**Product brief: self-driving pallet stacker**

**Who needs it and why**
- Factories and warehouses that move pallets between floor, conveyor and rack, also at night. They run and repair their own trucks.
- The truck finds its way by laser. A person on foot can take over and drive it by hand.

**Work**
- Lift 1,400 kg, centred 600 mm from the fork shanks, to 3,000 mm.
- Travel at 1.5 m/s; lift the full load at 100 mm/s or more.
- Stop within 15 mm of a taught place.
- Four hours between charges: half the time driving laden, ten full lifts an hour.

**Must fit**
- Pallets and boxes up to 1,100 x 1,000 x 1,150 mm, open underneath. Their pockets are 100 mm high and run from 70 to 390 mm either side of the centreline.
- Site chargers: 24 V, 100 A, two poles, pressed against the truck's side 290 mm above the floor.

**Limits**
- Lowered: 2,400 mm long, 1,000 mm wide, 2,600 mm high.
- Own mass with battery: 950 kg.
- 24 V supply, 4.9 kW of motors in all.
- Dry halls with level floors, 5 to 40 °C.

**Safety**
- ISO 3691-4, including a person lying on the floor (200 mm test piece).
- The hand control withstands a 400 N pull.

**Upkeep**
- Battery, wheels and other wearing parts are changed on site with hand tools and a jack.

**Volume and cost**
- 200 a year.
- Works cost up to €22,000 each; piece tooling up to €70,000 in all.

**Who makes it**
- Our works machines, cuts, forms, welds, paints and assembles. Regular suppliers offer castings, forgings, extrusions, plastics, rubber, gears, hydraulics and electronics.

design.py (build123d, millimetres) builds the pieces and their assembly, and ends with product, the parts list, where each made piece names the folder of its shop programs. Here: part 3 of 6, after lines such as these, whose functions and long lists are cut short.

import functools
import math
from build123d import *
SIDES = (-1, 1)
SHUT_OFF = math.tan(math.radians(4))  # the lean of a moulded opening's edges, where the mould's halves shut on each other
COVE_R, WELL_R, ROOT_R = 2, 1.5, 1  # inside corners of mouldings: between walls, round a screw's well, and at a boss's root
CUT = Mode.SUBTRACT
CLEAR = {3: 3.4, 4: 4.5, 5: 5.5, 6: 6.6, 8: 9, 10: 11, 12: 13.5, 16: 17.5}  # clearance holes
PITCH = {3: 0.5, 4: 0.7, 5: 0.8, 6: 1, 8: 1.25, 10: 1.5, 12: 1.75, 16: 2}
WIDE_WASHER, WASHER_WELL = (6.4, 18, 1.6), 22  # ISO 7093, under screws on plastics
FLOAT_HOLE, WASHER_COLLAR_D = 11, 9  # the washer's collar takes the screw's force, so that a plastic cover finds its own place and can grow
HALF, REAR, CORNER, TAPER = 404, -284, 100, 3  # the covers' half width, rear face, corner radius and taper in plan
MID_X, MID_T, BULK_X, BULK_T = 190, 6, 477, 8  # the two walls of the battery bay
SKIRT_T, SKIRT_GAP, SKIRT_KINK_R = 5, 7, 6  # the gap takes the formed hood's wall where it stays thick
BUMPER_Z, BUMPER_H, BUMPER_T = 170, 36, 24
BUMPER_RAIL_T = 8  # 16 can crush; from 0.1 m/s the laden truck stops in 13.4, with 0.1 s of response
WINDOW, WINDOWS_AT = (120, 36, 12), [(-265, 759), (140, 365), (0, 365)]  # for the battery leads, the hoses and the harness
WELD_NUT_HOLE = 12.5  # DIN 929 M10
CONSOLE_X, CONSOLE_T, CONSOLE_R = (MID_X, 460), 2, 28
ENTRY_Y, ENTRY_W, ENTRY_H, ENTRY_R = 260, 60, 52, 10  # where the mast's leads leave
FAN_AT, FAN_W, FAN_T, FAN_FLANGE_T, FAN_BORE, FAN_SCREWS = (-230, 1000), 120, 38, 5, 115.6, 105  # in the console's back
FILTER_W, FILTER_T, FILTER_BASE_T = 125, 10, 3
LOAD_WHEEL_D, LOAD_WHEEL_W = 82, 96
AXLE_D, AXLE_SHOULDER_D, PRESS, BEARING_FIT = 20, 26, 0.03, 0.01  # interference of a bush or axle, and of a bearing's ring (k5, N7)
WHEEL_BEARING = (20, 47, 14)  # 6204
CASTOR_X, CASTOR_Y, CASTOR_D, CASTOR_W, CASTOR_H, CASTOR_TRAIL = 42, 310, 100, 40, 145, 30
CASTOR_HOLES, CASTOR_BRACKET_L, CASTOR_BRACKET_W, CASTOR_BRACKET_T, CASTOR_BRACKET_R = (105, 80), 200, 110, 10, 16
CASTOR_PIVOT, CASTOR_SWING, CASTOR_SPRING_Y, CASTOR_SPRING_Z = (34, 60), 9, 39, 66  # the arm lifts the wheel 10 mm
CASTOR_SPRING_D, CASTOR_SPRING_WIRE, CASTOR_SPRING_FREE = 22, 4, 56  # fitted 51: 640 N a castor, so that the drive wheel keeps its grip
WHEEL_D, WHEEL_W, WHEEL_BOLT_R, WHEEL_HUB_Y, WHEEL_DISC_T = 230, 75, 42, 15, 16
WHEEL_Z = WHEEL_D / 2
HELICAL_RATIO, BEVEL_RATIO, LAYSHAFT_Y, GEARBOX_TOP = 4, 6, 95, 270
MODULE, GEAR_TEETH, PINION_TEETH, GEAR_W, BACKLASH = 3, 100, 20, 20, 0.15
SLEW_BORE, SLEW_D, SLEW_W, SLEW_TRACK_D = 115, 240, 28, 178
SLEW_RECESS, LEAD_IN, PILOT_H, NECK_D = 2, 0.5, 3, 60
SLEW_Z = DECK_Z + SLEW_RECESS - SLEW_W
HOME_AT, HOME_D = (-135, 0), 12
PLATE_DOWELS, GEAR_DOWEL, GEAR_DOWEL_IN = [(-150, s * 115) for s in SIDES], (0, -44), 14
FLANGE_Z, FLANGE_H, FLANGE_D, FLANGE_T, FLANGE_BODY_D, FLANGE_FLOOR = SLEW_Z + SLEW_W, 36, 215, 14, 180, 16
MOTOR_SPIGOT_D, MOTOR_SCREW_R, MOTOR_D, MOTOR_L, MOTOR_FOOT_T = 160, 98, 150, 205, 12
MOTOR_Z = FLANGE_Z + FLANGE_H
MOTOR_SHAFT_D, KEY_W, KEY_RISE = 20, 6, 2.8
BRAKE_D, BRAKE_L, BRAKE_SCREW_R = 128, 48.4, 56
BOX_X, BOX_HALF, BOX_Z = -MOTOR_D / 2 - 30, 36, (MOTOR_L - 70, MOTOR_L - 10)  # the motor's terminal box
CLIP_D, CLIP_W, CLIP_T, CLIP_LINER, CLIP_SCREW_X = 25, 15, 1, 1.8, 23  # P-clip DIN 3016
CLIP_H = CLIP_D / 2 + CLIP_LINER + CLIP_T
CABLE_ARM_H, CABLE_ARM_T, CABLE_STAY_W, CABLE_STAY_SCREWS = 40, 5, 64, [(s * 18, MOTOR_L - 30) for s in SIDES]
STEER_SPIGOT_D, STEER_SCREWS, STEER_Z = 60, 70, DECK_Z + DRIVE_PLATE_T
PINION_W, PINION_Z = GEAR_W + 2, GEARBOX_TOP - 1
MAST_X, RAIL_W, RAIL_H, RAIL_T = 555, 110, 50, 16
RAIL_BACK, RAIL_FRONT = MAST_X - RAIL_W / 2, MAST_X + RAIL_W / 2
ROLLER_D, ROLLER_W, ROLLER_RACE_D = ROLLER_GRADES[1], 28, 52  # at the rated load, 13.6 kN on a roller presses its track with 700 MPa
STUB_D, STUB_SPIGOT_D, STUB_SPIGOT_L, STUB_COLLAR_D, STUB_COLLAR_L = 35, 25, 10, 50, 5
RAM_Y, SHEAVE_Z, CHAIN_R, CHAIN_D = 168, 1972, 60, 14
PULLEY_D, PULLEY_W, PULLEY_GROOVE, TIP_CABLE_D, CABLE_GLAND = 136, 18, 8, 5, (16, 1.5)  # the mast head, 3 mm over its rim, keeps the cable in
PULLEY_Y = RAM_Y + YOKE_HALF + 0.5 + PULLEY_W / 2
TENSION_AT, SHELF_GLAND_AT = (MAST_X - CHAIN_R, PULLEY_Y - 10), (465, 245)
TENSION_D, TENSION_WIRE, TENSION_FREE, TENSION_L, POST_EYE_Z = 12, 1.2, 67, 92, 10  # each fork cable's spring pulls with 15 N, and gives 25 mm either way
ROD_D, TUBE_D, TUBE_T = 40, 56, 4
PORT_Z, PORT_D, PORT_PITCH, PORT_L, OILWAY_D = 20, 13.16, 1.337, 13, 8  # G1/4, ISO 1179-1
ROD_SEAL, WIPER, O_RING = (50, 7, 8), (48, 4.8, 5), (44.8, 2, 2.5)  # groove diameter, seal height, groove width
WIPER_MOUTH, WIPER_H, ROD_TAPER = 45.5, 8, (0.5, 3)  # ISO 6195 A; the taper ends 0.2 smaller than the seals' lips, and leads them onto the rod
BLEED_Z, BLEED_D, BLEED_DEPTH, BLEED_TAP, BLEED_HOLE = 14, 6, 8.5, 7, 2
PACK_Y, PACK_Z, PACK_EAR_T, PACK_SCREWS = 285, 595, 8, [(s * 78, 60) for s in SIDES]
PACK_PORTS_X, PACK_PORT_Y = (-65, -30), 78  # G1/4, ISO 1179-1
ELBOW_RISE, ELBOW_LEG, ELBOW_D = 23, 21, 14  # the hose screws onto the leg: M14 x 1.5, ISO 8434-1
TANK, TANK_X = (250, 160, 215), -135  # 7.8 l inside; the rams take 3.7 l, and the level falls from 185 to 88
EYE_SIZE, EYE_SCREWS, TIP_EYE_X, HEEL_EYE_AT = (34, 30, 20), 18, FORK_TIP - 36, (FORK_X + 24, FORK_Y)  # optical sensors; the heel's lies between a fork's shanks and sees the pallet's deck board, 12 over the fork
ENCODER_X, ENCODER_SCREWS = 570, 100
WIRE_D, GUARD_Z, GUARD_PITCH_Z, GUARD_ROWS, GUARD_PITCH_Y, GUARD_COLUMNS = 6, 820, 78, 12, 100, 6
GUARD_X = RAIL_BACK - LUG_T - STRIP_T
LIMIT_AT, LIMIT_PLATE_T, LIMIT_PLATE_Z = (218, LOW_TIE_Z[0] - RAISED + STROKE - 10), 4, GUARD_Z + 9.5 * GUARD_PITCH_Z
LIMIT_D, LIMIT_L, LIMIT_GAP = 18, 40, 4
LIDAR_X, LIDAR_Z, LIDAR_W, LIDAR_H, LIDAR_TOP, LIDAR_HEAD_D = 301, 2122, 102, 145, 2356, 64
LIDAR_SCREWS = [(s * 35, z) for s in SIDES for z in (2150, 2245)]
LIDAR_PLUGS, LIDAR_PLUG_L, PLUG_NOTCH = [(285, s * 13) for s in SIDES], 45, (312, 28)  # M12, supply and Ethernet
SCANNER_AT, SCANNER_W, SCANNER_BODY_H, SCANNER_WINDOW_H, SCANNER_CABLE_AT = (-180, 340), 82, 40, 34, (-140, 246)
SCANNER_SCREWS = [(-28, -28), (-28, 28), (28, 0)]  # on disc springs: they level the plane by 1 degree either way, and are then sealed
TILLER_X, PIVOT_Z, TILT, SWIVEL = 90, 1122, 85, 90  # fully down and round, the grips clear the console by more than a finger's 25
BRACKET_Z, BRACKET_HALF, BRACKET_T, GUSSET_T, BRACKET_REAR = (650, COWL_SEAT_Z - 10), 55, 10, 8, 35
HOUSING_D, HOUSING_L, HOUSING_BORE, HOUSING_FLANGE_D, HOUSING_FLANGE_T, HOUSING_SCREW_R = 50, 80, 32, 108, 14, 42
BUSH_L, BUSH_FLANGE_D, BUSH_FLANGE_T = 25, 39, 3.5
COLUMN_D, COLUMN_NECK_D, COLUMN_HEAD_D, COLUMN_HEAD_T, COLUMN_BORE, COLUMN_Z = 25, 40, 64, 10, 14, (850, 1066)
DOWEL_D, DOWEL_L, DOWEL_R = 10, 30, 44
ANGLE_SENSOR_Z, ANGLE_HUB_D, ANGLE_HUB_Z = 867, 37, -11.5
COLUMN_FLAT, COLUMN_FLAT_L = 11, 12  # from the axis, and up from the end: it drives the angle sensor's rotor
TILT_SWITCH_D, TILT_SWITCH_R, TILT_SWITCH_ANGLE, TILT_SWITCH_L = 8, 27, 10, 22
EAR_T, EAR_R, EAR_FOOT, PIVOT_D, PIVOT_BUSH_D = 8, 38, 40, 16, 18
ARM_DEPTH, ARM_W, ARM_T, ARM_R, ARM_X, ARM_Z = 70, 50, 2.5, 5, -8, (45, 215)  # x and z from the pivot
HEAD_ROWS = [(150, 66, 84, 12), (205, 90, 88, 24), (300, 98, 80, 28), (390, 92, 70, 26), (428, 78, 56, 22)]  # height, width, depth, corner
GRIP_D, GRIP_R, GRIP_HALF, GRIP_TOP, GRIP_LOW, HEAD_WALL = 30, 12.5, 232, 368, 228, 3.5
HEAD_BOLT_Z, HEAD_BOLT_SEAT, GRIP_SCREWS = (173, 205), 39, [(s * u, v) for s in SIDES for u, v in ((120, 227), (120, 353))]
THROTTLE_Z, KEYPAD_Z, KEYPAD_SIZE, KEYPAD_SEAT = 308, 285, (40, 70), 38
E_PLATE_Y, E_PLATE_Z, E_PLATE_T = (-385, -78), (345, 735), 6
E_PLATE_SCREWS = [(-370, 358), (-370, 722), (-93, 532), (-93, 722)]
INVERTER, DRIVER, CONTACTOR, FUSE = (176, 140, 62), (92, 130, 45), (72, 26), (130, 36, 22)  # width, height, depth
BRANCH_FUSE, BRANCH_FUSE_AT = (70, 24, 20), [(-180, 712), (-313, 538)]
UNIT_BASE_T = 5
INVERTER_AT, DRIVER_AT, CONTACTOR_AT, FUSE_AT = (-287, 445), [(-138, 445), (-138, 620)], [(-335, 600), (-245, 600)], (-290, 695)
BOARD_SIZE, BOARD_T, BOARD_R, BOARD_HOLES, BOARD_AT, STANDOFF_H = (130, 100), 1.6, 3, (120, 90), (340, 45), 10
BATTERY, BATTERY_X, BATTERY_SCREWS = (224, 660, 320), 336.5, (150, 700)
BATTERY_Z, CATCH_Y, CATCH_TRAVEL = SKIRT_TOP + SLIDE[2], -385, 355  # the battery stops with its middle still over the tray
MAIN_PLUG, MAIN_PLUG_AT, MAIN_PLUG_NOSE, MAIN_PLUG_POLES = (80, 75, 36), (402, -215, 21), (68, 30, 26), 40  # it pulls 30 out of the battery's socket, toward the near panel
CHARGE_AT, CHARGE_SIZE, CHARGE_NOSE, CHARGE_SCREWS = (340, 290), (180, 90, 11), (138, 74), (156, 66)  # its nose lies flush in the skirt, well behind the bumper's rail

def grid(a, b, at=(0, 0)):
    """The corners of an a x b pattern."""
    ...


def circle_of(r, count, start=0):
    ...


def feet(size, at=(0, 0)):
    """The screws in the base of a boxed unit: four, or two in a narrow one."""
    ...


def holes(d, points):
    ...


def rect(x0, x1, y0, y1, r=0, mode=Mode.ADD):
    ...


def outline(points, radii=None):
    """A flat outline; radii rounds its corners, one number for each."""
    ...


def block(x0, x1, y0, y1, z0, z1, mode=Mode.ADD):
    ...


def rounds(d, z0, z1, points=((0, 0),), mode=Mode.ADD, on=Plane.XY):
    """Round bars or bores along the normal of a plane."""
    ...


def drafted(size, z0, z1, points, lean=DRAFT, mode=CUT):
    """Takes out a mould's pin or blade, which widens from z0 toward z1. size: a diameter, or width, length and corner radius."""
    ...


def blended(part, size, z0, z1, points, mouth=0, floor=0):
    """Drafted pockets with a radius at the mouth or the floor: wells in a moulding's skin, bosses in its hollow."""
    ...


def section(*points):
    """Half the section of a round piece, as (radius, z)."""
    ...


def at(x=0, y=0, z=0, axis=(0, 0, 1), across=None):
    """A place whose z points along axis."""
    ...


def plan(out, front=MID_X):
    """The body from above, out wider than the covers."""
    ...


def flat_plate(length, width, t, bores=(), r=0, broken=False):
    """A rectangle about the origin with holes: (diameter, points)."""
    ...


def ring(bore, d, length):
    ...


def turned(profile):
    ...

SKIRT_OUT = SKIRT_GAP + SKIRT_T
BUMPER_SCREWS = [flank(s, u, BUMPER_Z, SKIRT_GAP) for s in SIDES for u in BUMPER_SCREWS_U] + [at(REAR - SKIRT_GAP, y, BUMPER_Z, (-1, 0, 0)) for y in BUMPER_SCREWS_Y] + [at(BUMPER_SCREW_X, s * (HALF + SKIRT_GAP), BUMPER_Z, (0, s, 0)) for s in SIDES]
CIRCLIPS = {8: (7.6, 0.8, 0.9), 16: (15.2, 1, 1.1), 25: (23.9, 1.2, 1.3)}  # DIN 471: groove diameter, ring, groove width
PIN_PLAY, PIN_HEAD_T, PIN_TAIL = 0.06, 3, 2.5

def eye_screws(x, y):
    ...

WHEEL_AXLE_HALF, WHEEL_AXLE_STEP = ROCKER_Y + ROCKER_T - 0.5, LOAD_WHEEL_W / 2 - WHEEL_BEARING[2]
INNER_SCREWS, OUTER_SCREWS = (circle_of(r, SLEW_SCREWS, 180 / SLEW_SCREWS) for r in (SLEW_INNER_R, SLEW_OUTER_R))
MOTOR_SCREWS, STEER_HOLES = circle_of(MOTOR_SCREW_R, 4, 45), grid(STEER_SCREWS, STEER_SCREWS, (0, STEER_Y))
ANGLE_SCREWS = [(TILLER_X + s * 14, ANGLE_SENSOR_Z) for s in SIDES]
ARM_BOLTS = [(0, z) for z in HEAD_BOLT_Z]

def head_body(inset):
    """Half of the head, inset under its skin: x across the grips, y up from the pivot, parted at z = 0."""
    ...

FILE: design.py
def head_skin(front):
    """The outside of a half, with the wells that its cavity forms."""
    body = head_body(0)
    with BuildPart() as skin:
        add(body)
        blended(skin, WASHER_WELL, HEAD_BOLT_SEAT, 60, ARM_BOLTS, floor=WELL_R)
        if front:
            drafted(7.5, HEAD_WALL, GRIP_D, GRIP_SCREWS)
            blended(skin, (KEYPAD_SIZE[0] + 1, KEYPAD_SIZE[1] + 1, 5), KEYPAD_SEAT, 60, [(0, KEYPAD_Z)], floor=0.5)
    return skin.part


def head_notches():
    """For the arm, the belly switch's neck and the throttle's sleeves."""
    with BuildPart() as notches:
        for wide, long, deep, y in ((ARM_W, 14, ARM_DEPTH / 2, HEAD_ROWS[0][0]), (40, 14, 12, HEAD_ROWS[-1][0]), (112, 14, 7, THROTTLE_Z)):
            drafted((wide + 0.5, long + 0.5, 0.5), deep + 0.25, -1, [(0, y)], SHUT_OFF, Mode.ADD)
    return notches.part


def head_half(front):
    skin, room, notches = head_skin(front), head_body(HEAD_WALL), head_notches()
    with BuildPart() as hollow:
        add(room)
        blended(hollow, WASHER_WELL + 6, ARM_DEPTH / 2 + 0.05, 60, ARM_BOLTS, WELL_R, COVE_R)  # pads that clamp the arm
        blended(hollow, 13 if front else 7.5, 0, GRIP_D, GRIP_SCREWS, ROOT_R)
        if front:
            blended(hollow, (KEYPAD_SIZE[0] + 7, KEYPAD_SIZE[1] + 7, 8), KEYPAD_SEAT - HEAD_WALL, 60, [(0, KEYPAD_Z)], ROOT_R)
    with BuildPart() as half:
        add(skin)
        add(hollow.part, mode=CUT)
        add(notches, mode=CUT)
        rounds(CLEAR[6], 0, 60, ARM_BOLTS, CUT)
        if front:
            rounds(4, 0, GRIP_D, GRIP_SCREWS, CUT)
            rounds(8, 20, 60, [(0, KEYPAD_Z - 20)], CUT)
        else:
            drafted(2.5, GRIP_D / 2 - HEAD_WALL - 0.5, 0, GRIP_SCREWS)
    return half.part


def make_head_front():
    return head_half(True)


def make_head_back():
    return head_half(False)


# Electrics

PLATE_UNITS = [(INVERTER, INVERTER_AT), *[(DRIVER, p) for p in DRIVER_AT], *[(CONTACTOR, p) for p in CONTACTOR_AT], (FUSE, FUSE_AT), *[(BRANCH_FUSE, p) for p in BRANCH_FUSE_AT]]


def make_electrical_plate():
    with BuildPart() as plate:
        with BuildSketch():
            rect(*E_PLATE_Y, *E_PLATE_Z, 6)
            holes(CLEAR[6], E_PLATE_SCREWS)
            holes(5, [p for size, place in PLATE_UNITS for p in feet(size, place)])
        extrude(amount=E_PLATE_T)
    return plate.part


def make_io_board():
    return flat_plate(*BOARD_SIZE, BOARD_T, [(3.2, grid(*BOARD_HOLES))], BOARD_R)


# Bought: fasteners

@functools.cache
def make_screw(name):
    """The head bears on z = 0 and the shank points down."""
    kind, size = name.split()
    d, length = (float(v) for v in size.lstrip("M").split("x"))
    r = d / 2
    tip = [(0, -length), (0.8 * r, -length), (r, 0.2 * r - length)]
    head, high = {"ISO4762": (1.5 * r + 0.5 * (d < 12), d), "ISO7380": (0.875 * d + 0.3 * (d < 5), 0.55 * d), "ISO10642": (1.12 * d, 0), "ISO4017": (r, 0.64 * d), "ISO7045": (0.93 * d, 0.8 * d), "TAPPING": (0.94 * d, 0.8 * d)}[kind]
    with BuildPart() as screw:
        if kind == "ISO10642":
            revolve(section(*tip, (r, r - head), (head, 0), (0, 0)), Axis.Z)
        elif kind == "ISO4017":
            revolve(section(*tip, (r, 0), (0, 0)), Axis.Z)
            with BuildSketch():
                RegularPolygon(FLATS[d] / 2, 6, major_radius=False)
            extrude(amount=high)
        else:
            top = [(head, 0.9 * high), (0.9 * head, high)] if kind == "ISO4762" else [(head, 0.2 * high), (0.8 * head, 0.65 * high), (0.48 * head, high)]
            revolve(section(*tip, (r, 0), (head, 0), *top, (0, high)), Axis.Z)
        if kind != "ISO4017":
            with BuildSketch(Plane.XY.offset(high)):
                RegularPolygon((0.8 if kind == "ISO4762" else 0.62) * r, 6, major_radius=False)
            extrude(amount=-0.45 * d, mode=CUT)
    return screw.part


def make_set_screw(d, length):
    """ISO 4026; its top lies on z = 0."""
    r = d / 2
    with BuildPart() as screw:
        revolve(section((0, -length), (0.8 * r, -length), (r, 0.2 * r - length), (r, 0), (0, 0)), Axis.Z)
        with BuildSketch():
            RegularPolygon(r / 2, 6, major_radius=False)
        extrude(amount=-0.6 * d, mode=CUT)
    return screw.part


FLATS = {4: 7, 6: 10, 8: 13, 10: 16, 12: 18, 16: 24, 18: 24, 22: 27}


def make_nut(d, high):
    with BuildPart() as nut:
        with BuildSketch():
            RegularPolygon(FLATS[d] / 2, 6, major_radius=False)
            Circle(d / 2, mode=CUT)
        extrude(amount=high)
    return nut.part


def make_locking_nut(d, high):
    with BuildPart() as nut:
        add(make_nut(d, high))
        revolve(section((d / 2, high), (0.47 * FLATS[d], high), (0.4 * FLATS[d], high + 1.8), (d / 2, high + 1.8)), Axis.Z)  # nylon insert
    return nut.part


def make_weld_nut():
    with BuildPart() as nut:
        add(make_nut(10, 8))
        rounds(WELD_NUT_HOLE - 0.2, -1, 0)  # its collar centres it
        rounds(10, -1, 0, mode=CUT)
    return nut.part


def disc_stack(disc, count, fitted):
    """Disc springs in series, as they are pressed, with their inner edges outward."""
    (bore, d, t), rise = disc, fitted / count
    inner, outer = bore / 2, d / 2
    with BuildPart() as stack:
        for z in (2 * k * rise for k in range(count // 2)):
            revolve(section((inner, z), (inner + 0.4, z), (outer, z + rise - t), (outer, z + rise + t), (inner + 0.4, z + 2 * rise), (inner, z + 2 * rise), (inner, z + 2 * rise - t), (outer - 0.4, z + rise), (inner, z + t)), Axis.Z)
    return stack.part


def make_circlip(d):
    groove, thick, _ = CIRCLIPS[d]
    lug, back, hole, wide, gap = {8: (3.2, 1.5, 1.2, 2.4, 1.8), 16: (3.7, 2.2, 1.7, 3.4, 3.3), 25: (4.4, 3, 2, 4, 4.2)}[d]
    inner, across = groove / 2, (gap + wide) / 2
    with BuildPart() as clip:
        with BuildSketch() as flat:
            with Locations((0, 0.2 * back)):
                Circle(inner + 0.8 * back)
            for s in SIDES:
                rect(s * gap / 2, s * (gap / 2 + wide), -0.6 * inner, -1.6 * inner - lug)
            Circle(inner + lug, mode=Mode.INTERSECT)
            Circle(inner, mode=CUT)
            rect(-gap / 2, gap / 2, -inner - 2 * lug, 0, mode=CUT)
            fillet(flat.vertices(), 0.15 * back)
            holes(hole, [(s * across, -math.sqrt((inner + lug - hole) ** 2 - across**2)) for s in SIDES])
        extrude(amount=thick)
    return clip.part


def make_grommet(hole, panel):
    """It lines a hole in a panel that lies from z = 0 up."""
    bore, r = hole / 2 - 4, hole / 2
    return turned([(bore, -2.5), (r + 0.5, -2.5), (r + 1.5, 0), (r, 0), (r, panel), (r + 3, panel), (r + 2, panel + 2.5), (bore, panel + 2.5)])


def make_entry_grommet():
    """Edge trim round a notch in the console, whose sheet lies from z = 0 up."""
    with BuildPart() as trim:
        for grow, z0, z1, mode in ((3, -2, 0, Mode.ADD), (0, 0, CONSOLE_T, Mode.ADD), (3, CONSOLE_T, CONSOLE_T + 2, Mode.ADD), (-3, -2, CONSOLE_T + 2, CUT)):
            with BuildSketch(Plane.XY.offset(z0)):
                RectangleRounded(ENTRY_W + 2 * grow, 2 * (ENTRY_H + grow), ENTRY_R + grow)
            extrude(amount=z1 - z0, mode=mode)
        split(bisect_by=Plane.ZX)
    return trim.part


def make_window_trim():
    """Edge trim round a window in the mid wall, which lies from z = 0 up."""
    with BuildPart() as trim:
        for grow, z0, z1, mode in ((1, -2.5, 0, Mode.ADD), (0, 0, MID_T, Mode.ADD), (3, MID_T, MID_T + 2.5, Mode.ADD), (-4, -2.5, MID_T + 2.5, CUT)):
            with BuildSketch(Plane.XY.offset(z0)):
                RectangleRounded(WINDOW[0] + 2 * grow, WINDOW[1] + 2 * grow, WINDOW[2] + grow)
            extrude(amount=z1 - z0, mode=mode)
    return trim.part


def make_cable_gland():
    r = CABLE_GLAND[0] / 2
    with BuildPart() as gland:
        revolve(section((0, -8), (r, -8), (r, 3.5), (7.6, 3.5), (7.6, 5.5), (10.6, 5.5), (10.6, 20), (7.6, 25), (0, 25)), Axis.Z)
        with BuildSketch():
            RegularPolygon(9.5, 6, major_radius=False)
        extrude(amount=3.5)
        rounds(9, -8, 25, mode=CUT)
    return gland.part


def make_clip_band():
    """Its legs lie on z = 0, and the bundle runs along y."""
    end = CLIP_SCREW_X + CLIP_W / 2
    with BuildPart() as band:
        rounds(2 * CLIP_H, -CLIP_W / 2, CLIP_W / 2, [(0, CLIP_H)], on=Plane.XZ)
        extrude(outline([(x, s * CLIP_W / 2) for x, s in ((0, -1), (end, -1), (end, 1), (0, 1))], [0, 6, 6, 0]), 2 * CLIP_T)
        rounds(CLIP_D + 2 * CLIP_LINER, -CLIP_W, CLIP_W, [(0, CLIP_H)], CUT, Plane.XZ)
        rounds(6.4, 0, 2 * CLIP_T, [(CLIP_SCREW_X, 0)], CUT)
    return band.part


def make_clip_liner():
    with BuildPart() as liner:
        rounds(CLIP_D + 2 * CLIP_LINER, -CLIP_W / 2 - 1.2, CLIP_W / 2 + 1.2, [(0, CLIP_H)], on=Plane.XZ)
        rounds(CLIP_D, -CLIP_W, CLIP_W, [(0, CLIP_H)], CUT, Plane.XZ)
    return liner.part


def make_collar_washer(collar):
    bore, d, t = WIDE_WASHER
    return turned([(bore / 2, -collar), (WASHER_COLLAR_D / 2, -collar), (WASHER_COLLAR_D / 2, 0), (d / 2, 0), (d / 2, t), (bore / 2, t)])


def make_dowel(d=DOWEL_D, length=DOWEL_L):
    r = d / 2 + 0.005  # m6
    return turned([(0, 0), (r - 0.5, 0), (r, 1), (r, length - 1), (r - 0.5, length), (0, length)])


def make_standoff(d, flats, high, stud, deep):
    with BuildPart() as standoff:
        with BuildSketch():
            RegularPolygon(flats / 2, 6, major_radius=False)
        extrude(amount=high)
        rounds(d, -stud, 0)
        rounds(d, high - deep, high, mode=CUT)
    return standoff.part


def make_flanged_bush():
    bore, r, flange = COLUMN_D / 2, (HOUSING_BORE + PRESS) / 2, BUSH_FLANGE_D / 2
    return turned([(bore, BUSH_FLANGE_T - BUSH_L), (r - 0.5, BUSH_FLANGE_T - BUSH_L), (r, BUSH_FLANGE_T - BUSH_L + 0.5), (r, 0), (flange, 0), (flange, BUSH_FLANGE_T), (bore, BUSH_FLANGE_T)])


def make_o_ring():
    with BuildPart() as seal:
        Torus((O_RING[0] + O_RING[1]) / 2, O_RING[1] / 2)
    return seal.part


def make_lip_seal(d, high, _):
    """A U-cup with its free lips toward -z."""
    bore, r = ROD_D / 2, d / 2
    return turned([(bore - 0.4, 0), (bore + 1.2, 0), ((bore + r) / 2, high / 2), (r - 1.2, 0), (r + 0.4, 0), (r, high / 2), (r, high), (bore, high), (bore, high / 2)])


def make_wiper():
    rod, r, high = ROD_D / 2, WIPER[0] / 2, WIPER[1]
    return turned([(rod + 1, 0), (r, 0), (r, high), (WIPER_MOUTH / 2 - 0.5, high), (rod + 0.6, WIPER_H), (rod - 0.4, WIPER_H), (rod + 1, high - 1)])


# Bought: running gear

def make_load_wheel():
    r, half, seat, step = LOAD_WHEEL_D / 2, LOAD_WHEEL_W / 2, (WHEEL_BEARING[1] - BEARING_FIT) / 2, WHEEL_AXLE_STEP
    side = [(20, step), (seat, step), (seat, half), (r - 3, half), (r, half - 3)]
    return turned(side + [(x, -z) for x, z in side[::-1]])


def make_roller_ring(outer):
    race, gap = ROLLER_RACE_D / 2, 0.1 * outer
    track = [(race + gap, 0), (race + gap, 4 - gap), (race + 4 + gap, 4 - gap), (race + 4 + gap, ROLLER_W - 4 + gap), (race + gap, ROLLER_W - 4 + gap), (race + gap, ROLLER_W)]
    r = ROLLER_D / 2
    return turned(track + ([(r - 1, ROLLER_W), (r, ROLLER_W - 1), (r, 1), (r - 1, 0)] if outer else [(STUB_D / 2, ROLLER_W), (STUB_D / 2, 0)]))


CASTOR_PLATE_T, CASTOR_CROWN_Z, CASTOR_AXLE_D = 8, CASTOR_H - 20, 12


def make_castor_plate():
    with BuildPart() as plate:
        with BuildSketch(Plane.XY.offset(CASTOR_H)):
            RectangleRounded(CASTOR_HOLES[0] + 30, CASTOR_HOLES[1] + 30, 8)
            holes(CLEAR[10], grid(*CASTOR_HOLES))
        extrude(amount=-CASTOR_PLATE_T)
        rounds(66, CASTOR_CROWN_Z + 0.1, CASTOR_H - CASTOR_PLATE_T)  # ball race
        rounds(16, CASTOR_CROWN_Z - 9, CASTOR_CROWN_Z + 1)  # king pin
        rounds(26, CASTOR_CROWN_Z - 12, CASTOR_CROWN_Z - 8.1)
    return plate.part


CASTOR_AXLE, CASTOR_ARM_Y, CASTOR_LEAF_T, CASTOR_SPRING_TOP = (-CASTOR_TRAIL, CASTOR_D / 2), CASTOR_W / 2 + 2.2, 5, CASTOR_CROWN_Z - 8
CASTOR_SPRINGS = [(-CASTOR_TRAIL, s * CASTOR_SPRING_Y) for s in SIDES]
CASTOR_STUB_R, CASTOR_STUB_D = 22, 8
CASTOR_STUB = (CASTOR_PIVOT[0] - CASTOR_STUB_R, CASTOR_PIVOT[1])

def make_castor_fork():
    inner, wide = CASTOR_ARM_Y + CASTOR_LEAF_T + 0.1, CASTOR_SPRING_Y + CASTOR_SPRING_D / 2
    with BuildPart() as fork:
        with BuildSketch(Plane.XZ):
            add(outline([(34, CASTOR_CROWN_Z), (-14, CASTOR_CROWN_Z), (2, 48), (48, 46), (48, 80)], [4, 0, 6, 12, 12]))
            SlotArc(CenterArc(CASTOR_PIVOT, CASTOR_STUB_R, 180 - CASTOR_SWING, CASTOR_SWING), CASTOR_STUB_D + 0.02, mode=CUT)  # its ends stop the arm
        extrude(amount=inner + CASTOR_LEAF_T, both=True)
        block(-60, 60, -inner, inner, 0, CASTOR_SPRING_TOP, CUT)
        with BuildSketch(Plane.XY.offset(CASTOR_SPRING_TOP)):
            rect(-44, 30, -wide, wide, 10)
        extrude(amount=CASTOR_CROWN_Z - CASTOR_SPRING_TOP)
        rounds(16.2, CASTOR_CROWN_Z - 9, CASTOR_CROWN_Z, mode=CUT)
        rounds(CASTOR_AXLE_D, -inner - 9, inner + 9, [CASTOR_PIVOT], on=Plane.XZ)
        rounds(10, CASTOR_SPRING_TOP - 6, CASTOR_SPRING_TOP, CASTOR_SPRINGS)  # pegs in the springs
    return fork.part


def make_castor_arm():
    (x0, z0), (x1, z1), outer = CASTOR_AXLE, CASTOR_PIVOT, CASTOR_ARM_Y + CASTOR_LEAF_T
    with BuildPart() as arm:
        extrude(Plane.XZ * outline([(x0 - 14, z0 - 12), (x0 + 12, z0 - 12), (x1 + 11, z1 - 11), (x1 + 11, z1 + 11), (x0 + 14, CASTOR_SPRING_Z), (x0 - 14, CASTOR_SPRING_Z)], [10, 10, 8, 8, 0, 0]), outer, both=True)
        rounds(CASTOR_STUB_D, -outer - CASTOR_LEAF_T, outer + CASTOR_LEAF_T, [CASTOR_STUB], on=Plane.XZ)
        block(x0 - 12, x0 + 12, -CASTOR_SPRING_Y - 11, CASTOR_SPRING_Y + 11, CASTOR_SPRING_Z - 6, CASTOR_SPRING_Z)  # seats of the springs
        rounds(10, CASTOR_SPRING_Z, CASTOR_SPRING_Z + 6, CASTOR_SPRINGS)
        block(-60, 60, -CASTOR_ARM_Y, CASTOR_ARM_Y, 0, CASTOR_SPRING_TOP, CUT)
        rounds(CASTOR_AXLE_D, -outer - 4, outer + 4, [CASTOR_AXLE], on=Plane.XZ)
        rounds(20, -outer, outer, [CASTOR_PIVOT], on=Plane.XZ)
        rounds(CASTOR_AXLE_D + 0.1, -outer, outer, [CASTOR_PIVOT], CUT, Plane.XZ)
    return arm.part


def make_castor_spring():
    return ring(CASTOR_SPRING_D - 2 * CASTOR_SPRING_WIRE, CASTOR_SPRING_D, CASTOR_SPRING_TOP - CASTOR_SPRING_Z)


def make_castor_wheel():
    r, half, bore = CASTOR_D / 2, CASTOR_W / 2, CASTOR_AXLE_D / 2 + 0.05
    side = [(bore, half + 2), (14, half + 2), (16, half - 5), (r - 14, half - 5), (r - 12, half), (r - 3, half), (r, half - 3)]
    return turned(side + [(x, -z) for x, z in side[::-1]])


def make_drive_tyre():
    r, half = WHEEL_D / 2, WHEEL_W / 2
    return turned([(r - 23, -half), (r - 6, -half), (r, 6 - half), (r, half - 6), (r - 6, half), (r - 23, half), (r - 23, 15), (r - 19, 15), (r - 19, -15), (r - 23, -15)])


WHEEL_BOLTS = circle_of(WHEEL_BOLT_R, 5, 90)
ON_AXLE = Plane(at(0, 0, WHEEL_Z, (0, 1, 0)))


def make_wheel_centre():
    rim, half, back = WHEEL_D / 2 - 23, WHEEL_W / 2, WHEEL_HUB_Y - WHEEL_DISC_T
    with BuildPart() as centre:
        revolve(section((22.55, back), (rim - 14, back), (rim - 7, -half), (rim, -half), (rim, -15), (rim + 4, -15), (rim + 4, 15), (rim, 15), (rim, half), (rim - 7, half), (rim - 14, WHEEL_HUB_Y), (22.55, WHEEL_HUB_Y)), Axis.Z)
        rounds(CLEAR[12], back, WHEEL_HUB_Y, WHEEL_BOLTS, CUT)
    return centre.part


# Bought: gearbox, motors, brake and slewing ring

HELICAL_Z, GEARBOX_LID = (GEARBOX_TOP - 30, GEARBOX_TOP - 14), 13
INPUT_R, CROWN_R, INPUT_TOP, SOCKET_Z = LAYSHAFT_Y / (1 + HELICAL_RATIO), 72, MOTOR_Z - 12, MOTOR_Z - 52
AXLE_BEARING, AXLE_BEARING_Y = (40, 80, 19), (44, 117)
LAYSHAFT_BEARING, LAYSHAFT_BEARING_Z = (25, 52, 16), (194, 221)


def make_gearbox_case():
    lay = [(0, LAYSHAFT_Y)]
    with BuildPart() as case:
        with BuildSketch(Plane.XY.offset(GEARBOX_TOP)):
            with Locations((0, LAYSHAFT_Y / 2)):
                SlotCenterToCenter(LAYSHAFT_Y, 168, rotation=90)
        extrude(amount=HELICAL_Z[0] - 6 - GEARBOX_TOP)
        rounds(NECK_D - 0.1, GEARBOX_TOP, SLEW_Z)
        block(-46, 46, 52, 134, WHEEL_Z, HELICAL_Z[0] - 6)
        revolve(ON_AXLE * section((0, 33), (50, 33), (54, 48), (74, 52), (84, 62), (84, 122), (74, 134), (56, 136), (54, 144), (0, 144)), Axis(ON_AXLE.origin, ON_AXLE.z_dir))
        rounds(2 * (LAYSHAFT_Y - INPUT_R) + 5, HELICAL_Z[0] - 1, GEARBOX_TOP - GEARBOX_LID, lay, CUT)
        rounds(2 * INPUT_R + 4, HELICAL_Z[0] - 0.1, HELICAL_Z[1] + 0.1, mode=CUT)
        rounds(30.1, HELICAL_Z[1], SLEW_Z, mode=CUT)
        rounds(LAYSHAFT_BEARING[1], WHEEL_Z + 50, HELICAL_Z[0], lay, CUT)
        rounds(2 * CROWN_R + 8, 64, 116, mode=CUT, on=ON_AXLE)
        rounds(AXLE_BEARING[1], AXLE_BEARING_Y[0], AXLE_BEARING_Y[1] + AXLE_BEARING[2], mode=CUT, on=ON_AXLE)
        rounds(AXLE_BEARING[0] + 0.2, 33, AXLE_BEARING_Y[0], mode=CUT, on=ON_AXLE)  # lip seal
        rounds(8, GEARBOX_TOP - GEARBOX_LID - 0.5, GEARBOX_TOP, INNER_SCREWS, CUT)
        rounds(DOWEL_D - BEARING_FIT, GEARBOX_TOP - GEAR_DOWEL_IN, GEARBOX_TOP, [GEAR_DOWEL], CUT)
    return case.part


def keyed(z0, z1, mode):
    """A keyed shaft end, or the bore that takes it."""
    play = 0 if mode == CUT else 0.03
    rounds(MOTOR_SHAFT_D - play, z0, z1, mode=mode)
    block(0, MOTOR_SHAFT_D / 2 + KEY_RISE - 10 * play, play - KEY_W / 2, KEY_W / 2 - play, z0, z1, mode)


def make_gearbox_input():
    with BuildPart() as shaft:
        rounds(2 * INPUT_R - 0.5, *HELICAL_Z)  # pitch cylinder of its helical teeth
        rounds(30, HELICAL_Z[1], INPUT_TOP)
        keyed(SOCKET_Z - 2, INPUT_TOP, CUT)
    return shaft.part


def make_gearbox_layshaft():
    r, wheel, bevel = LAYSHAFT_BEARING[0] / 2, LAYSHAFT_Y - INPUT_R - 0.25, CROWN_R / BEVEL_RATIO
    return turned([(0, WHEEL_Z + 51), (51 / BEVEL_RATIO, WHEEL_Z + 51), (bevel, WHEEL_Z + CROWN_R), (bevel, LAYSHAFT_BEARING_Z[0] - 4), (r + 4, LAYSHAFT_BEARING_Z[0] - 3), (r + 4, LAYSHAFT_BEARING_Z[0] - 0.1), (r, LAYSHAFT_BEARING_Z[0] - 0.1), (r, HELICAL_Z[0]), (wheel, HELICAL_Z[0]), (wheel, HELICAL_Z[1]), (0, HELICAL_Z[1])])


def make_gearbox_axle():
    r, face = AXLE_BEARING[0] / 2, lambda radius: LAYSHAFT_Y - radius / BEVEL_RATIO - 0.5
    back, end = AXLE_BEARING_Y[0] + AXLE_BEARING[2] + 0.1, AXLE_BEARING_Y[1] - 0.1
    with BuildPart() as axle:
        revolve(section((0, WHEEL_HUB_Y - 12), (22.5, WHEEL_HUB_Y - 12), (22.5, WHEEL_HUB_Y), (56, WHEEL_HUB_Y), (56, 31), (r, 31), (r, back), (27, back), (27, 67), (CROWN_R, 67), (CROWN_R, face(CROWN_R)), (51, face(51)), (48, 78), (27, 78), (25, end), (r, end), (r, end + 18), (0, end + 18)), Axis.Z)
        rounds(12, WHEEL_HUB_Y, 31, WHEEL_BOLTS, CUT)
    return axle.part


BRAKE_SCREWS = circle_of(BRAKE_SCREW_R, 3, 60)
STACK_Z, ROTOR_D, SHIELD_T, ENCODER_FLAT = (40, MOTOR_L - 45), 84, 16, 5


def make_motor_housing():
    r = MOTOR_D / 2
    with BuildPart() as housing:
        revolve(section((12.55, -3), (MOTOR_SPIGOT_D / 2 - 0.05, -3), (MOTOR_SPIGOT_D / 2 - 0.05, 0), (FLANGE_D / 2, 0), (FLANGE_D / 2, MOTOR_FOOT_T), (r, MOTOR_FOOT_T), (r, MOTOR_L), (12.55, MOTOR_L), (12.55, MOTOR_L - SHIELD_T), (r - 7, MOTOR_L - SHIELD_T), (r - 7, SHIELD_T), (12.55, SHIELD_T)), Axis.Z)
        with BuildSketch(Plane.XY.offset(30)):  # cooling ribs
            with PolarLocations(r + 2, 24, 7.5):
                Rectangle(10, 3)
        extrude(amount=MOTOR_L - 50)
        block(BOX_X, 4 - r, -BOX_HALF, BOX_HALF, *BOX_Z)  # terminal box
        rounds(6, BOX_X, BOX_X + 10, CABLE_STAY_SCREWS, CUT, Plane.YZ)
        rounds(CLEAR[8], 0, MOTOR_FOOT_T, MOTOR_SCREWS, CUT)
        rounds(6, MOTOR_L - 14, MOTOR_L, BRAKE_SCREWS, CUT)
    return housing.part


def make_motor_stator():
    bore, r, (low, high) = ROTOR_D / 2 + 0.4, MOTOR_D / 2 - 7, STACK_Z
    return turned([(bore, low), (bore + 4, low), (bore + 6, low - 18), (r - 8, low - 18), (r - 6, low), (r, low), (r, high), (r - 6, high), (r - 8, high + 18), (bore + 6, high + 18), (bore + 4, high), (bore, high)])


def make_motor_rotor():
    with BuildPart() as rotor:
        keyed(SOCKET_Z - MOTOR_Z, -10, Mode.ADD)
        rounds(25, -10, MOTOR_L)
        rounds(34, SHIELD_T + 0.1, MOTOR_L - SHIELD_T - 0.1)
        rounds(ROTOR_D, *STACK_Z)
        keyed(MOTOR_L, MOTOR_L + 22, Mode.ADD)
        rounds(12, MOTOR_L + 22, MOTOR_L + BRAKE_L + 20)
        block(ENCODER_FLAT, 6, -6, 6, MOTOR_L + BRAKE_L, MOTOR_L + BRAKE_L + 20, CUT)
    return rotor.part


def make_brake_body():
    with BuildPart() as body:
        rounds(BRAKE_D, 9.1, BRAKE_L)
        chamfer(body.edges().sort_by(Axis.Z)[-1], 1.3)
        rounds(10, 0, 10, BRAKE_SCREWS)
        rounds(35, 0, BRAKE_L, mode=CUT)
        rounds(6.4, 0, BRAKE_L, BRAKE_SCREWS, CUT)
        rounds(4, BRAKE_L - 10, BRAKE_L, [(0, s * 36) for s in SIDES], CUT)
    return body.part


def make_brake_disc():
    with BuildPart() as disc:
        rounds(98, 0.05, 9.05)
        rounds(34, 0.05, 20)
        keyed(0, 20, CUT)
    return disc.part


def make_motor_encoder():
    with BuildPart() as encoder:
        with BuildSketch():
            SlotOverall(88, 20, rotation=90)
            holes(CLEAR[4], [(0, s * 36) for s in SIDES])
        extrude(amount=3)
        rounds(58, 0, 30)
        rounds(12.4, 0, 24, mode=CUT)
        rounds(18.1, 1.9, 24, mode=CUT)
        rounds(44.4, 11.8, 14.2, mode=CUT)
    return encoder.part


def make_encoder_hub():
    """It carries the code disc, and is driven by the flat of the motor's shaft."""
    with BuildPart() as hub:
        with BuildSketch(Plane.XY.offset(2)):
            Circle(9)
            Circle(6.01, mode=CUT)
            rect(ENCODER_FLAT + 0.01, 7, -4, 4)
        extrude(amount=20)
        with BuildSketch(Plane.XY.offset(12)):
            Circle(22)
            Circle(9, mode=CUT)
        extrude(amount=2)
    return hub.part


def make_slew_ring(outer):
    track, v, mid = SLEW_TRACK_D / 2 + (0.25 if outer else -0.25), 8, SLEW_W / 2
    edge = (SLEW_D if outer else SLEW_BORE) / 2
    with BuildPart() as slew:
        revolve(section((edge, 0), (track, 0), (track, mid - v), (track + v + (-0.3 if outer else 0.1), mid), (track, mid + v), (track, SLEW_W), (edge, SLEW_W)), Axis.Z)
        rounds(CLEAR[8], 0, SLEW_W, OUTER_SCREWS if outer else INNER_SCREWS, CUT)
        if outer:
            rounds(14, 0, 8.6, OUTER_SCREWS, CUT)
    return slew.part


def make_steering_motor():
    with BuildPart() as motor:
        with BuildSketch():
            RectangleRounded(90, 90, 8)
            holes(CLEAR[6], grid(STEER_SCREWS, STEER_SCREWS))
        extrude(amount=10)
        revolve(section((0, -10), (STEER_SPIGOT_D / 2 - 1, -10), (STEER_SPIGOT_D / 2 - 0.03, -9), (STEER_SPIGOT_D / 2 - 0.03, 0), (40, 0), (40, 85), (36, 88), (38, 92), (38, 190), (30, 194), (30, 225), (0, 225)), Axis.Z)
        block(28, 52, -16, 16, 150, 185)  # plugs
        rounds(25.1, -10, 20, mode=CUT)
        rounds(44.2, 19.9, 30.1, mode=CUT)
    return motor.part


def make_steering_shaft():
    shoulder = PINION_Z + PINION_W - STEER_Z
    with BuildPart() as shaft:
        rounds(44, 20, 30)
        rounds(25, shoulder, 20)
        keyed(shoulder - PINION_W + 0.5, shoulder, Mode.ADD)
        rounds(6, shoulder - PINION_W, shoulder - 4, mode=CUT)
    return shaft.part


def make_home_switch():
    with BuildPart() as switch:
        rounds(HOME_D, GEARBOX_TOP + GEAR_W + 2 - STEER_Z, 22)
        with BuildSketch():
            RegularPolygon(8.5, 6, major_radius=False)
        extrude(amount=4)
    return switch.part


# Bought: lift

def make_power_pack():
    """Tank below, valve block, pump motor above; its back lies on x = 0."""
    middle, ports = [(-90, 0)], [(x, 0) for x in PACK_PORTS_X]
    with BuildPart() as pack:
        block(-150, 0, -60, 60, -35, 35)
        with BuildSketch(Plane.XY.offset(-35)):
            with Locations((TANK_X, 0)):
                RectangleRounded(*TANK[:2], 20)
        extrude(amount=-TANK[2])
        fillet(pack.edges().group_by(Axis.Z)[0], 12)
        rounds(44, -35, -5, [(TANK_X - TANK[0] / 2 + 35, 45)])  # filler with breather and dipstick
        rounds(122, 35, 195, middle)
        rounds(96, 195, 210, middle)
        rounds(36, -130 + 60, 0, [(-115, 0)], on=Plane.XZ.offset(130))  # lowering valve
        rounds(20, 60, PACK_PORT_Y, ports, on=Plane.XZ)  # two pressure ports
        rounds(PORT_D, PACK_PORT_Y - PORT_L, PACK_PORT_Y, ports, CUT, Plane.XZ)
        rounds(8, 210, 226, [(-110, -20), (-70, -20)])  # motor terminals
        rounds(22, -150, -185, on=Plane.YZ)  # pressure transducer
        with BuildSketch(Plane.YZ):  # mounting plate
            rect(-92, 92, 30, 76, 8)
            holes(CLEAR[10], PACK_SCREWS)
        extrude(amount=-PACK_EAR_T)
    return pack.part


def make_port_elbow():
    """Its stud points to -z and its leg to +x; the lock nut presses its O-ring on the port's face."""
    leg = [(0, ELBOW_RISE)]
    with BuildPart() as elbow:
        rounds(PORT_D, -9, ELBOW_RISE)
        with BuildSketch():
            RegularPolygon(9.5, 6, major_radius=False)
        extrude(amount=8)
        block(-8, 8, -8, 8, ELBOW_RISE - 8, ELBOW_RISE + 8)
        rounds(ELBOW_D, 0, ELBOW_LEG, leg, on=Plane.YZ)
        rounds(6, -9, ELBOW_RISE + 4, mode=CUT)
        rounds(5, 0, ELBOW_LEG, leg, CUT, Plane.YZ)
    return elbow.part


def make_burst_valve():
    with BuildPart() as valve:
        rounds(PORT_D, -12, 0)
        with BuildSketch():
            RegularPolygon(11, 6, major_radius=False)
        extrude(amount=9)
        rounds(17, 9, 24)
        rounds(6, -12, 24, mode=CUT)
    return valve.part


def make_bleed_screw():
    core = (BLEED_D - PITCH[BLEED_D]) / 2 - 0.2
    with BuildPart() as screw:
        revolve(section((0, -BLEED_DEPTH - 1.4), (core, -BLEED_DEPTH), (core, 1 - BLEED_TAP), (BLEED_D / 2, 1 - BLEED_TAP), (BLEED_D / 2, 7), (2, 8), (3, 10), (2, 13), (0, 13)), Axis.Z)
        with BuildSketch(Plane.XY.offset(2)):
            RegularPolygon(4, 6, major_radius=False)
        extrude(amount=4)
    return screw.part


ANCHOR_STUD, ANCHOR_NECK, ANCHOR_HEAD = 45, 14, 40


def make_chain_anchor():
    with BuildPart() as anchor:
        rounds(16, -ANCHOR_STUD, ANCHOR_NECK)
        block(-8, 8, -13, 13, ANCHOR_NECK, ANCHOR_NECK + ANCHOR_HEAD)
        for y in (-5.5, 5.5):
            block(-8, 8, y - 2.2, y + 2.2, ANCHOR_NECK + 20, ANCHOR_NECK + ANCHOR_HEAD, CUT)
        rounds(5, -15, 15, [(0, ANCHOR_NECK + 31)], on=Plane.XZ)
    return anchor.part


HOOK_R, EYE_D = (TENSION_D - TENSION_WIRE) / 2, 4


def spring_eye(z, toward):
    """A tab whose hole takes the spring's hook at this height."""
    with BuildSketch(Plane.YZ) as tab:
        with Locations((0, z - toward * ((EYE_D - TENSION_WIRE) / 2 - 0.1))):
            Circle(4)
            rect(-4, 4, 0, -toward * 8)
            Circle(EYE_D / 2, mode=CUT)
    return tab.sketch


def make_spring_post():
    with BuildPart() as post:
        extrude(spring_eye(POST_EYE_Z, 1), 1, both=True)
        add(make_nut(6, 4))
        rounds(6, -10, 4)
    return post.part


def make_cable_spring():
    """Its hooks bear at z = 0 and at its fitted length."""
    with BuildPart() as spring:
        rounds(TENSION_D, 2 * HOOK_R, TENSION_L - 2 * HOOK_R)
        rounds(TENSION_D - 2 * TENSION_WIRE, 0, TENSION_L, mode=CUT)
        for z, way in ((HOOK_R, -1), (TENSION_L - HOOK_R, 1)):
            with BuildLine(Plane.XZ):
                hook = CenterArc((0, z), HOOK_R, 90 - 90 * way, 180)
            with BuildSketch(Plane(hook @ 0, z_dir=hook % 0)):
                Circle(TENSION_WIRE / 2 - 0.01)
            sweep()
            rounds(TENSION_WIRE - 0.02, z, z - way * (HOOK_R + 1), [(s * HOOK_R, 0) for s in SIDES])
    return spring.part


def make_cable_clamp():
    """It grips the cable beside the spring's upper hook, which bears at z = 0."""
    cable = [(0, PULLEY_Y - TENSION_AT[1])]
    with BuildPart() as clamp:
        extrude(spring_eye(0, -1), 1, both=True)
        block(-1, 1, 0, cable[0][1], 4, 9)
        rounds(10, -8, 9, cable)
        rounds(TIP_CABLE_D, -8, 9, cable, CUT)
    return clamp.part


def make_height_encoder():
    outlet = MAST_X + CHAIN_R - ENCODER_X
    with BuildPart() as encoder:
        with BuildSketch():
            rect(-30, 30, -ENCODER_SCREWS / 2 - 9, ENCODER_SCREWS / 2 + 9, 5)
            holes(CLEAR[6], [(0, s * ENCODER_SCREWS / 2) for s in SIDES])
        extrude(amount=4)
        block(-36, outlet + 6, -30, 30, 0, 72)
        rounds(10, 72, 82, [(outlet, 0)])
    return encoder.part


# Bought: sensors, controls and electrics

def make_lidar_body():
    with BuildPart() as body:
        with BuildSketch():
            RectangleRounded(LIDAR_W, LIDAR_W, 10)
        extrude(amount=LIDAR_H)
        rounds(5, LIDAR_W / 2 - 10, LIDAR_W / 2, [(y, z - LIDAR_Z) for y, z in LIDAR_SCREWS], CUT, Plane.YZ)
        rounds(12, 0, 10, [(x - LIDAR_X, y) for x, y in LIDAR_PLUGS], CUT)
    return body.part


def make_lidar_head():
    r, top = LIDAR_HEAD_D / 2, LIDAR_TOP - LIDAR_Z
    with BuildPart() as head:
        with BuildSketch(Plane.XY.offset(LIDAR_H)):
            RectangleRounded(LIDAR_W, LIDAR_W, 10)
        extrude(amount=24)
        chamfer(head.edges().group_by(Axis.Z)[-1], 7)
        revolve(section((0, LIDAR_H), (r + 5, LIDAR_H), (r + 5, LIDAR_H + 34), (r - 2, LIDAR_H + 38), (r, top - 12), (r + 1, top - 12), (r + 1, top - 4), (r - 4, top), (0, top)), Axis.Z)
    return head.part


def make_lidar_plug():
    """M12, screwed up into the scanner's base."""
    return turned([(0, -LIDAR_PLUG_L), (4, -LIDAR_PLUG_L), (6.5, -32), (6.5, -15), (7.5, -14), (7.5, 0), (6, 0), (6, 8), (0, 8)])


def make_corner_scanner():
    """It hangs from its base, with the window under it."""
    top, low = -SCANNER_BODY_H, -SCANNER_BODY_H - SCANNER_WINDOW_H
    with BuildPart() as scanner:
        with BuildSketch():
            RectangleRounded(SCANNER_W, SCANNER_W, 10)
        extrude(amount=top)
        revolve(section((0, top), (38, top), (31, low), (34, low), (34, low - 6), (0, low - 6)), Axis.Z)
        rounds(6, -10, 0, SCANNER_SCREWS, CUT)
    return scanner.part


def make_optical_sensor():
    length, width, high = EYE_SIZE
    with BuildPart() as sensor:
        block(-length / 2, length / 2, -width / 2, width / 2, 0, high)
        rounds(10, length / 2 - 1, length / 2, [(0, high / 2 + 2)], CUT, Plane.YZ)
        rounds(4, 0, 12, eye_screws(0, 0), CUT)
    return sensor.part


LIMIT_X = GUARD_X - WIRE_D - LIMIT_PLATE_T
LIMIT_NOSE = RAIL_BACK - LIMIT_GAP - LIMIT_X


def make_limit_switch():
    """The lower tie covers the upper one 120 mm before the end of the stroke, where the pump slows, and clears it 10 mm before, where the pump stops."""
    with BuildPart() as switch:
        add(make_nut(LIMIT_D, 4))
        rounds(LIMIT_D, -LIMIT_NOSE, LIMIT_L - LIMIT_NOSE)
    return switch.part


def make_angle_sensor():
    reach = BRACKET_HALF - GUSSET_T
    with BuildPart() as sensor:
        rounds(52, -7, 7)
        block(-22, 22, 0, reach, -7, 7)
        rounds(33.6, -7, 7, mode=CUT)
        rounds(38.6, -2.3, 2.3, mode=CUT)
        rounds(4, -reach, 10 - reach, [(x - TILLER_X, 0) for x, _ in ANGLE_SCREWS], CUT, Plane.XZ)
    return sensor.part


def make_angle_rotor():
    """The sensor's magnet ring, on a hub whose bore has the column's flat; a set screw takes up the play."""
    with BuildPart() as rotor:
        rounds(33, -8, 7)
        rounds(38, -2, 2)
        rounds(ANGLE_HUB_D, ANGLE_HUB_Z - 4.2, ANGLE_HUB_Z + 4.2)
        rounds(COLUMN_D, -20, 7, mode=CUT)
        block(-COLUMN_D / 2 - 1, -COLUMN_FLAT - PIN_PLAY, -7, 7, ANGLE_HUB_Z - 4.2, ANGLE_HUB_Z + 4.2)
        rounds(4, -ANGLE_HUB_D / 2, 0, [(0, ANGLE_HUB_Z)], CUT, Plane.YZ)
    return rotor.part


def make_tilt_switch():
    """With its lock nut, which bears on the ear."""
    with BuildPart() as switch:
        revolve(section((0, -TILT_SWITCH_L), (3, -TILT_SWITCH_L), (TILT_SWITCH_D / 2, 2 - TILT_SWITCH_L), (TILT_SWITCH_D / 2, 0), (0, 0)), Axis.Z)
        add(Pos(0, 0, -EAR_T - 4) * make_nut(TILT_SWITCH_D, 4))
    return switch.part


def make_bumper():
    path = plan(SKIRT_OUT, BULK_X)
    kink, corner = SKIRT_KINK_R + SKIRT_T, CORNER + SKIRT_OUT
    track = outline(path, [0, kink, corner, corner, kink, 0]).outer_wire().edges().sort_by(Axis.X)[:-1]
    half, y = BUMPER_H / 2, path[0][1]
    with BuildPart() as bumper:
        sweep(Plane.YZ.offset(BULK_X) * outline([(y, -half), (y + BUMPER_T, -half), (y + BUMPER_T, half - 14), (y, half)], [0, 6, 10, 0]), Wire(track))
        for place in BUMPER_SCREWS:
            rounds(6, 0, SKIRT_T + BUMPER_RAIL_T, mode=CUT, on=Plane(Pos(0, 0, -BUMPER_Z) * place))
    return bumper.part


def make_charging_block():
    """Its flange bears on the skirt from inside, and its nose ends at z = 0."""
    length, width, high = CHARGE_SIZE
    contact = make_charging_contact()
    with BuildPart() as pad:
        with BuildSketch():
            RectangleRounded(*CHARGE_NOSE, 4.5)
        extrude(amount=-SKIRT_T)
        with BuildSketch(Plane.XY.offset(-SKIRT_T)):
            RectangleRounded(length, width, 6)
            holes(CLEAR[5], grid(*CHARGE_SCREWS))
        extrude(amount=-high)
        for s in SIDES:
            add(Pos(0, s * CONTACT_Y) * contact, mode=CUT)
    return pad.part


CONTACT_Y = 20


def make_charging_contact():
    """A copper bar whose foot is moulded into the block."""
    with BuildPart() as contact:
        block(-65, 65, -13, 13, -3, 3)
        block(-50, 50, -4, 4, -9, -3)
        block(-50, 50, -8, 8, -12, -9)
    return contact.part


BEYOND = (Align.CENTER, Align.MIN, Align.CENTER)


def plug_detent(mode):
    rounds(6, -MAIN_PLUG_POLES / 2, MAIN_PLUG_POLES / 2, [(MAIN_PLUG_NOSE[1] - 6, MAIN_PLUG_NOSE[2] / 2 - 2.5)], mode, Plane.YZ)


def make_battery():
    length, width, high = BATTERY
    with BuildPart() as battery:
        with BuildSketch():
            RectangleRounded(BATTERY_SCREWS[0] + 30, BATTERY_SCREWS[1] + 24, 5)
            holes(CLEAR[8], grid(*BATTERY_SCREWS))
        extrude(amount=4)
        with BuildSketch():
            RectangleRounded(length, width, 6)
        extrude(amount=high)
        with Locations((MAIN_PLUG_AT[0] - BATTERY_X, MAIN_PLUG_AT[1], high + MAIN_PLUG_AT[2])):  # 350 A socket
            Box(MAIN_PLUG[0], MAIN_PLUG[1], 2 * MAIN_PLUG_AT[2], align=BEYOND)
            Box(MAIN_PLUG_NOSE[0], MAIN_PLUG_NOSE[1] + 1, MAIN_PLUG_NOSE[2], align=BEYOND, mode=CUT)
            plug_detent(CUT)
        block(-40, 40, 230, 290, high, high + 30)  # charging, enable and CAN plug
        block(-15, 15, CATCH_Y + CATCH_TRAVEL + 4, CATCH_Y + CATCH_TRAVEL + 16, -4.5, 0)  # meets the catch screw
        with BuildLine(Plane.XY.offset(100)):  # handle
            bow = FilletPolyline((-55, -width / 2), (-55, -width / 2 - 40), (55, -width / 2 - 40), (55, -width / 2), radius=15)
        with BuildSketch(Plane(bow @ 0, z_dir=bow % 0)):
            Circle(6)
        sweep()
    return battery.part


def make_battery_plug():
    """The main disconnect."""
    wide, long, high = MAIN_PLUG
    half = wide / 2 - 5
    with BuildPart() as plug:
        with BuildSketch(Plane.XZ):
            RectangleRounded(wide, high, 2)
        extrude(amount=long)
        Box(*MAIN_PLUG_NOSE, align=BEYOND)
        chamfer(plug.edges().group_by(Axis.Y)[-1], 1)
        plug_detent(Mode.ADD)
        with BuildLine(Plane.XY.offset(high / 2 - 5)):  # handle
            bow = FilletPolyline((-half, -long), (-half, -long - 60), (half, -long - 60), (half, -long), radius=12)
        with BuildSketch(Plane(bow @ 0, z_dir=bow % 0)):
            Circle(4)
        sweep()
    return plug.part


FAN_HUB_D, FAN_STRUT, FAN_BLADES = 54, 4.5, 5


def make_fan_frame():
    """The air leaves past the struts, at z = 0."""
    with BuildPart() as frame:
        with BuildSketch(Plane.XY, Plane.XY.offset(FAN_T - FAN_FLANGE_T)):
            RectangleRounded(FAN_W, FAN_W, 6)
            holes(4.3, grid(FAN_SCREWS, FAN_SCREWS))
        extrude(amount=FAN_FLANGE_T)
        rounds(FAN_W - 0.4, 0, FAN_T)
        rounds(FAN_BORE, 0, FAN_T, mode=CUT)
        with BuildSketch():
            Circle(FAN_HUB_D / 2)
            for turn in (0, 90):
                Rectangle(FAN_BORE + 1, FAN_STRUT, rotation=turn)
        extrude(amount=FAN_STRUT)
    return frame.part


def make_fan_rotor():
    low, high, tip = FAN_STRUT + 0.4, FAN_T - 0.5, FAN_BORE / 2 - 1.5
    with BuildPart() as blade:
        for r, lean in ((FAN_HUB_D / 2 - 0.6, math.radians(48)), (tip + 2, math.radians(28))):
            half = 0.46 * (high - low) / math.sin(lean)
            with BuildSketch(Plane((r, 0, (low + high) / 2), (0, math.cos(lean), math.sin(lean)), (1, 0, 0))):
                with BuildLine():
                    ThreePointArc((-half, 0), (0, 0.14 * half + 1.3), (half, 0))
                    ThreePointArc((half, 0), (0, 0.14 * half), (-half, 0))
                make_face()
        loft()
        rounds(2 * tip, low, high, mode=Mode.INTERSECT)
    with BuildPart() as rotor:
        rounds(FAN_HUB_D, low, high)
        fillet(rotor.edges().group_by(Axis.Z)[-1], 2)
        with PolarLocations(0, FAN_BLADES):
            add(blade.part)
    return rotor.part


def make_fan_filter():
    """A slotted finger guard; the mat that clips in behind its bars is left out."""
    with BuildPart() as guard:
        add(flat_plate(FILTER_W, FILTER_W, FILTER_T, [(CLEAR[4], grid(FAN_SCREWS, FAN_SCREWS))], 8))
        rounds(9, FILTER_BASE_T, FILTER_T, grid(FAN_SCREWS, FAN_SCREWS), CUT)
        rounds(FAN_BORE, 0, FILTER_T, mode=CUT)
        with BuildSketch(Plane.XY.offset(FILTER_T)):
            with GridLocations(0, 7, 1, 15):
                Rectangle(FILTER_W, 1.5)
            with GridLocations(FAN_BORE / 3, 0, 2, 1):
                Rectangle(2, FILTER_W)
            Circle(FAN_BORE / 2 + 1, mode=Mode.INTERSECT)
        extrude(amount=-2)
    return guard.part


def boxed_unit(size, fins=0, studs=0):
    """A case on a base that its screws pass."""
    length, width, high = size
    with BuildPart() as unit:
        with BuildSketch():
            RectangleRounded(length, width, 3)
            holes(CLEAR[5], feet(size))
        extrude(amount=UNIT_BASE_T)
        with BuildSketch():
            RectangleRounded(length - 28, width, 4)
        extrude(amount=high)
        for k in range(fins):
            y = (k - (fins - 1) / 2) * width / (fins + 1)
            block(-length / 2, length / 2, y - 3, y + 3, high - 12, high, CUT)
        if studs:
            rounds(8, high, high + 12, [((k - (studs - 1) / 2) * 26, width / 2 - 16) for k in range(studs)])
    return unit.part


def make_contactor():
    with BuildPart() as contactor:
        with BuildSketch():
            RectangleRounded(*CONTACTOR, 3)
            holes(CLEAR[5], feet(CONTACTOR))
        extrude(amount=UNIT_BASE_T)
        rounds(46, -36, 36, [(0, 25)], on=Plane.XZ)
        rounds(8, -50, -36, [(s * 12, 25) for s in SIDES], on=Plane.XZ)
    return contactor.part
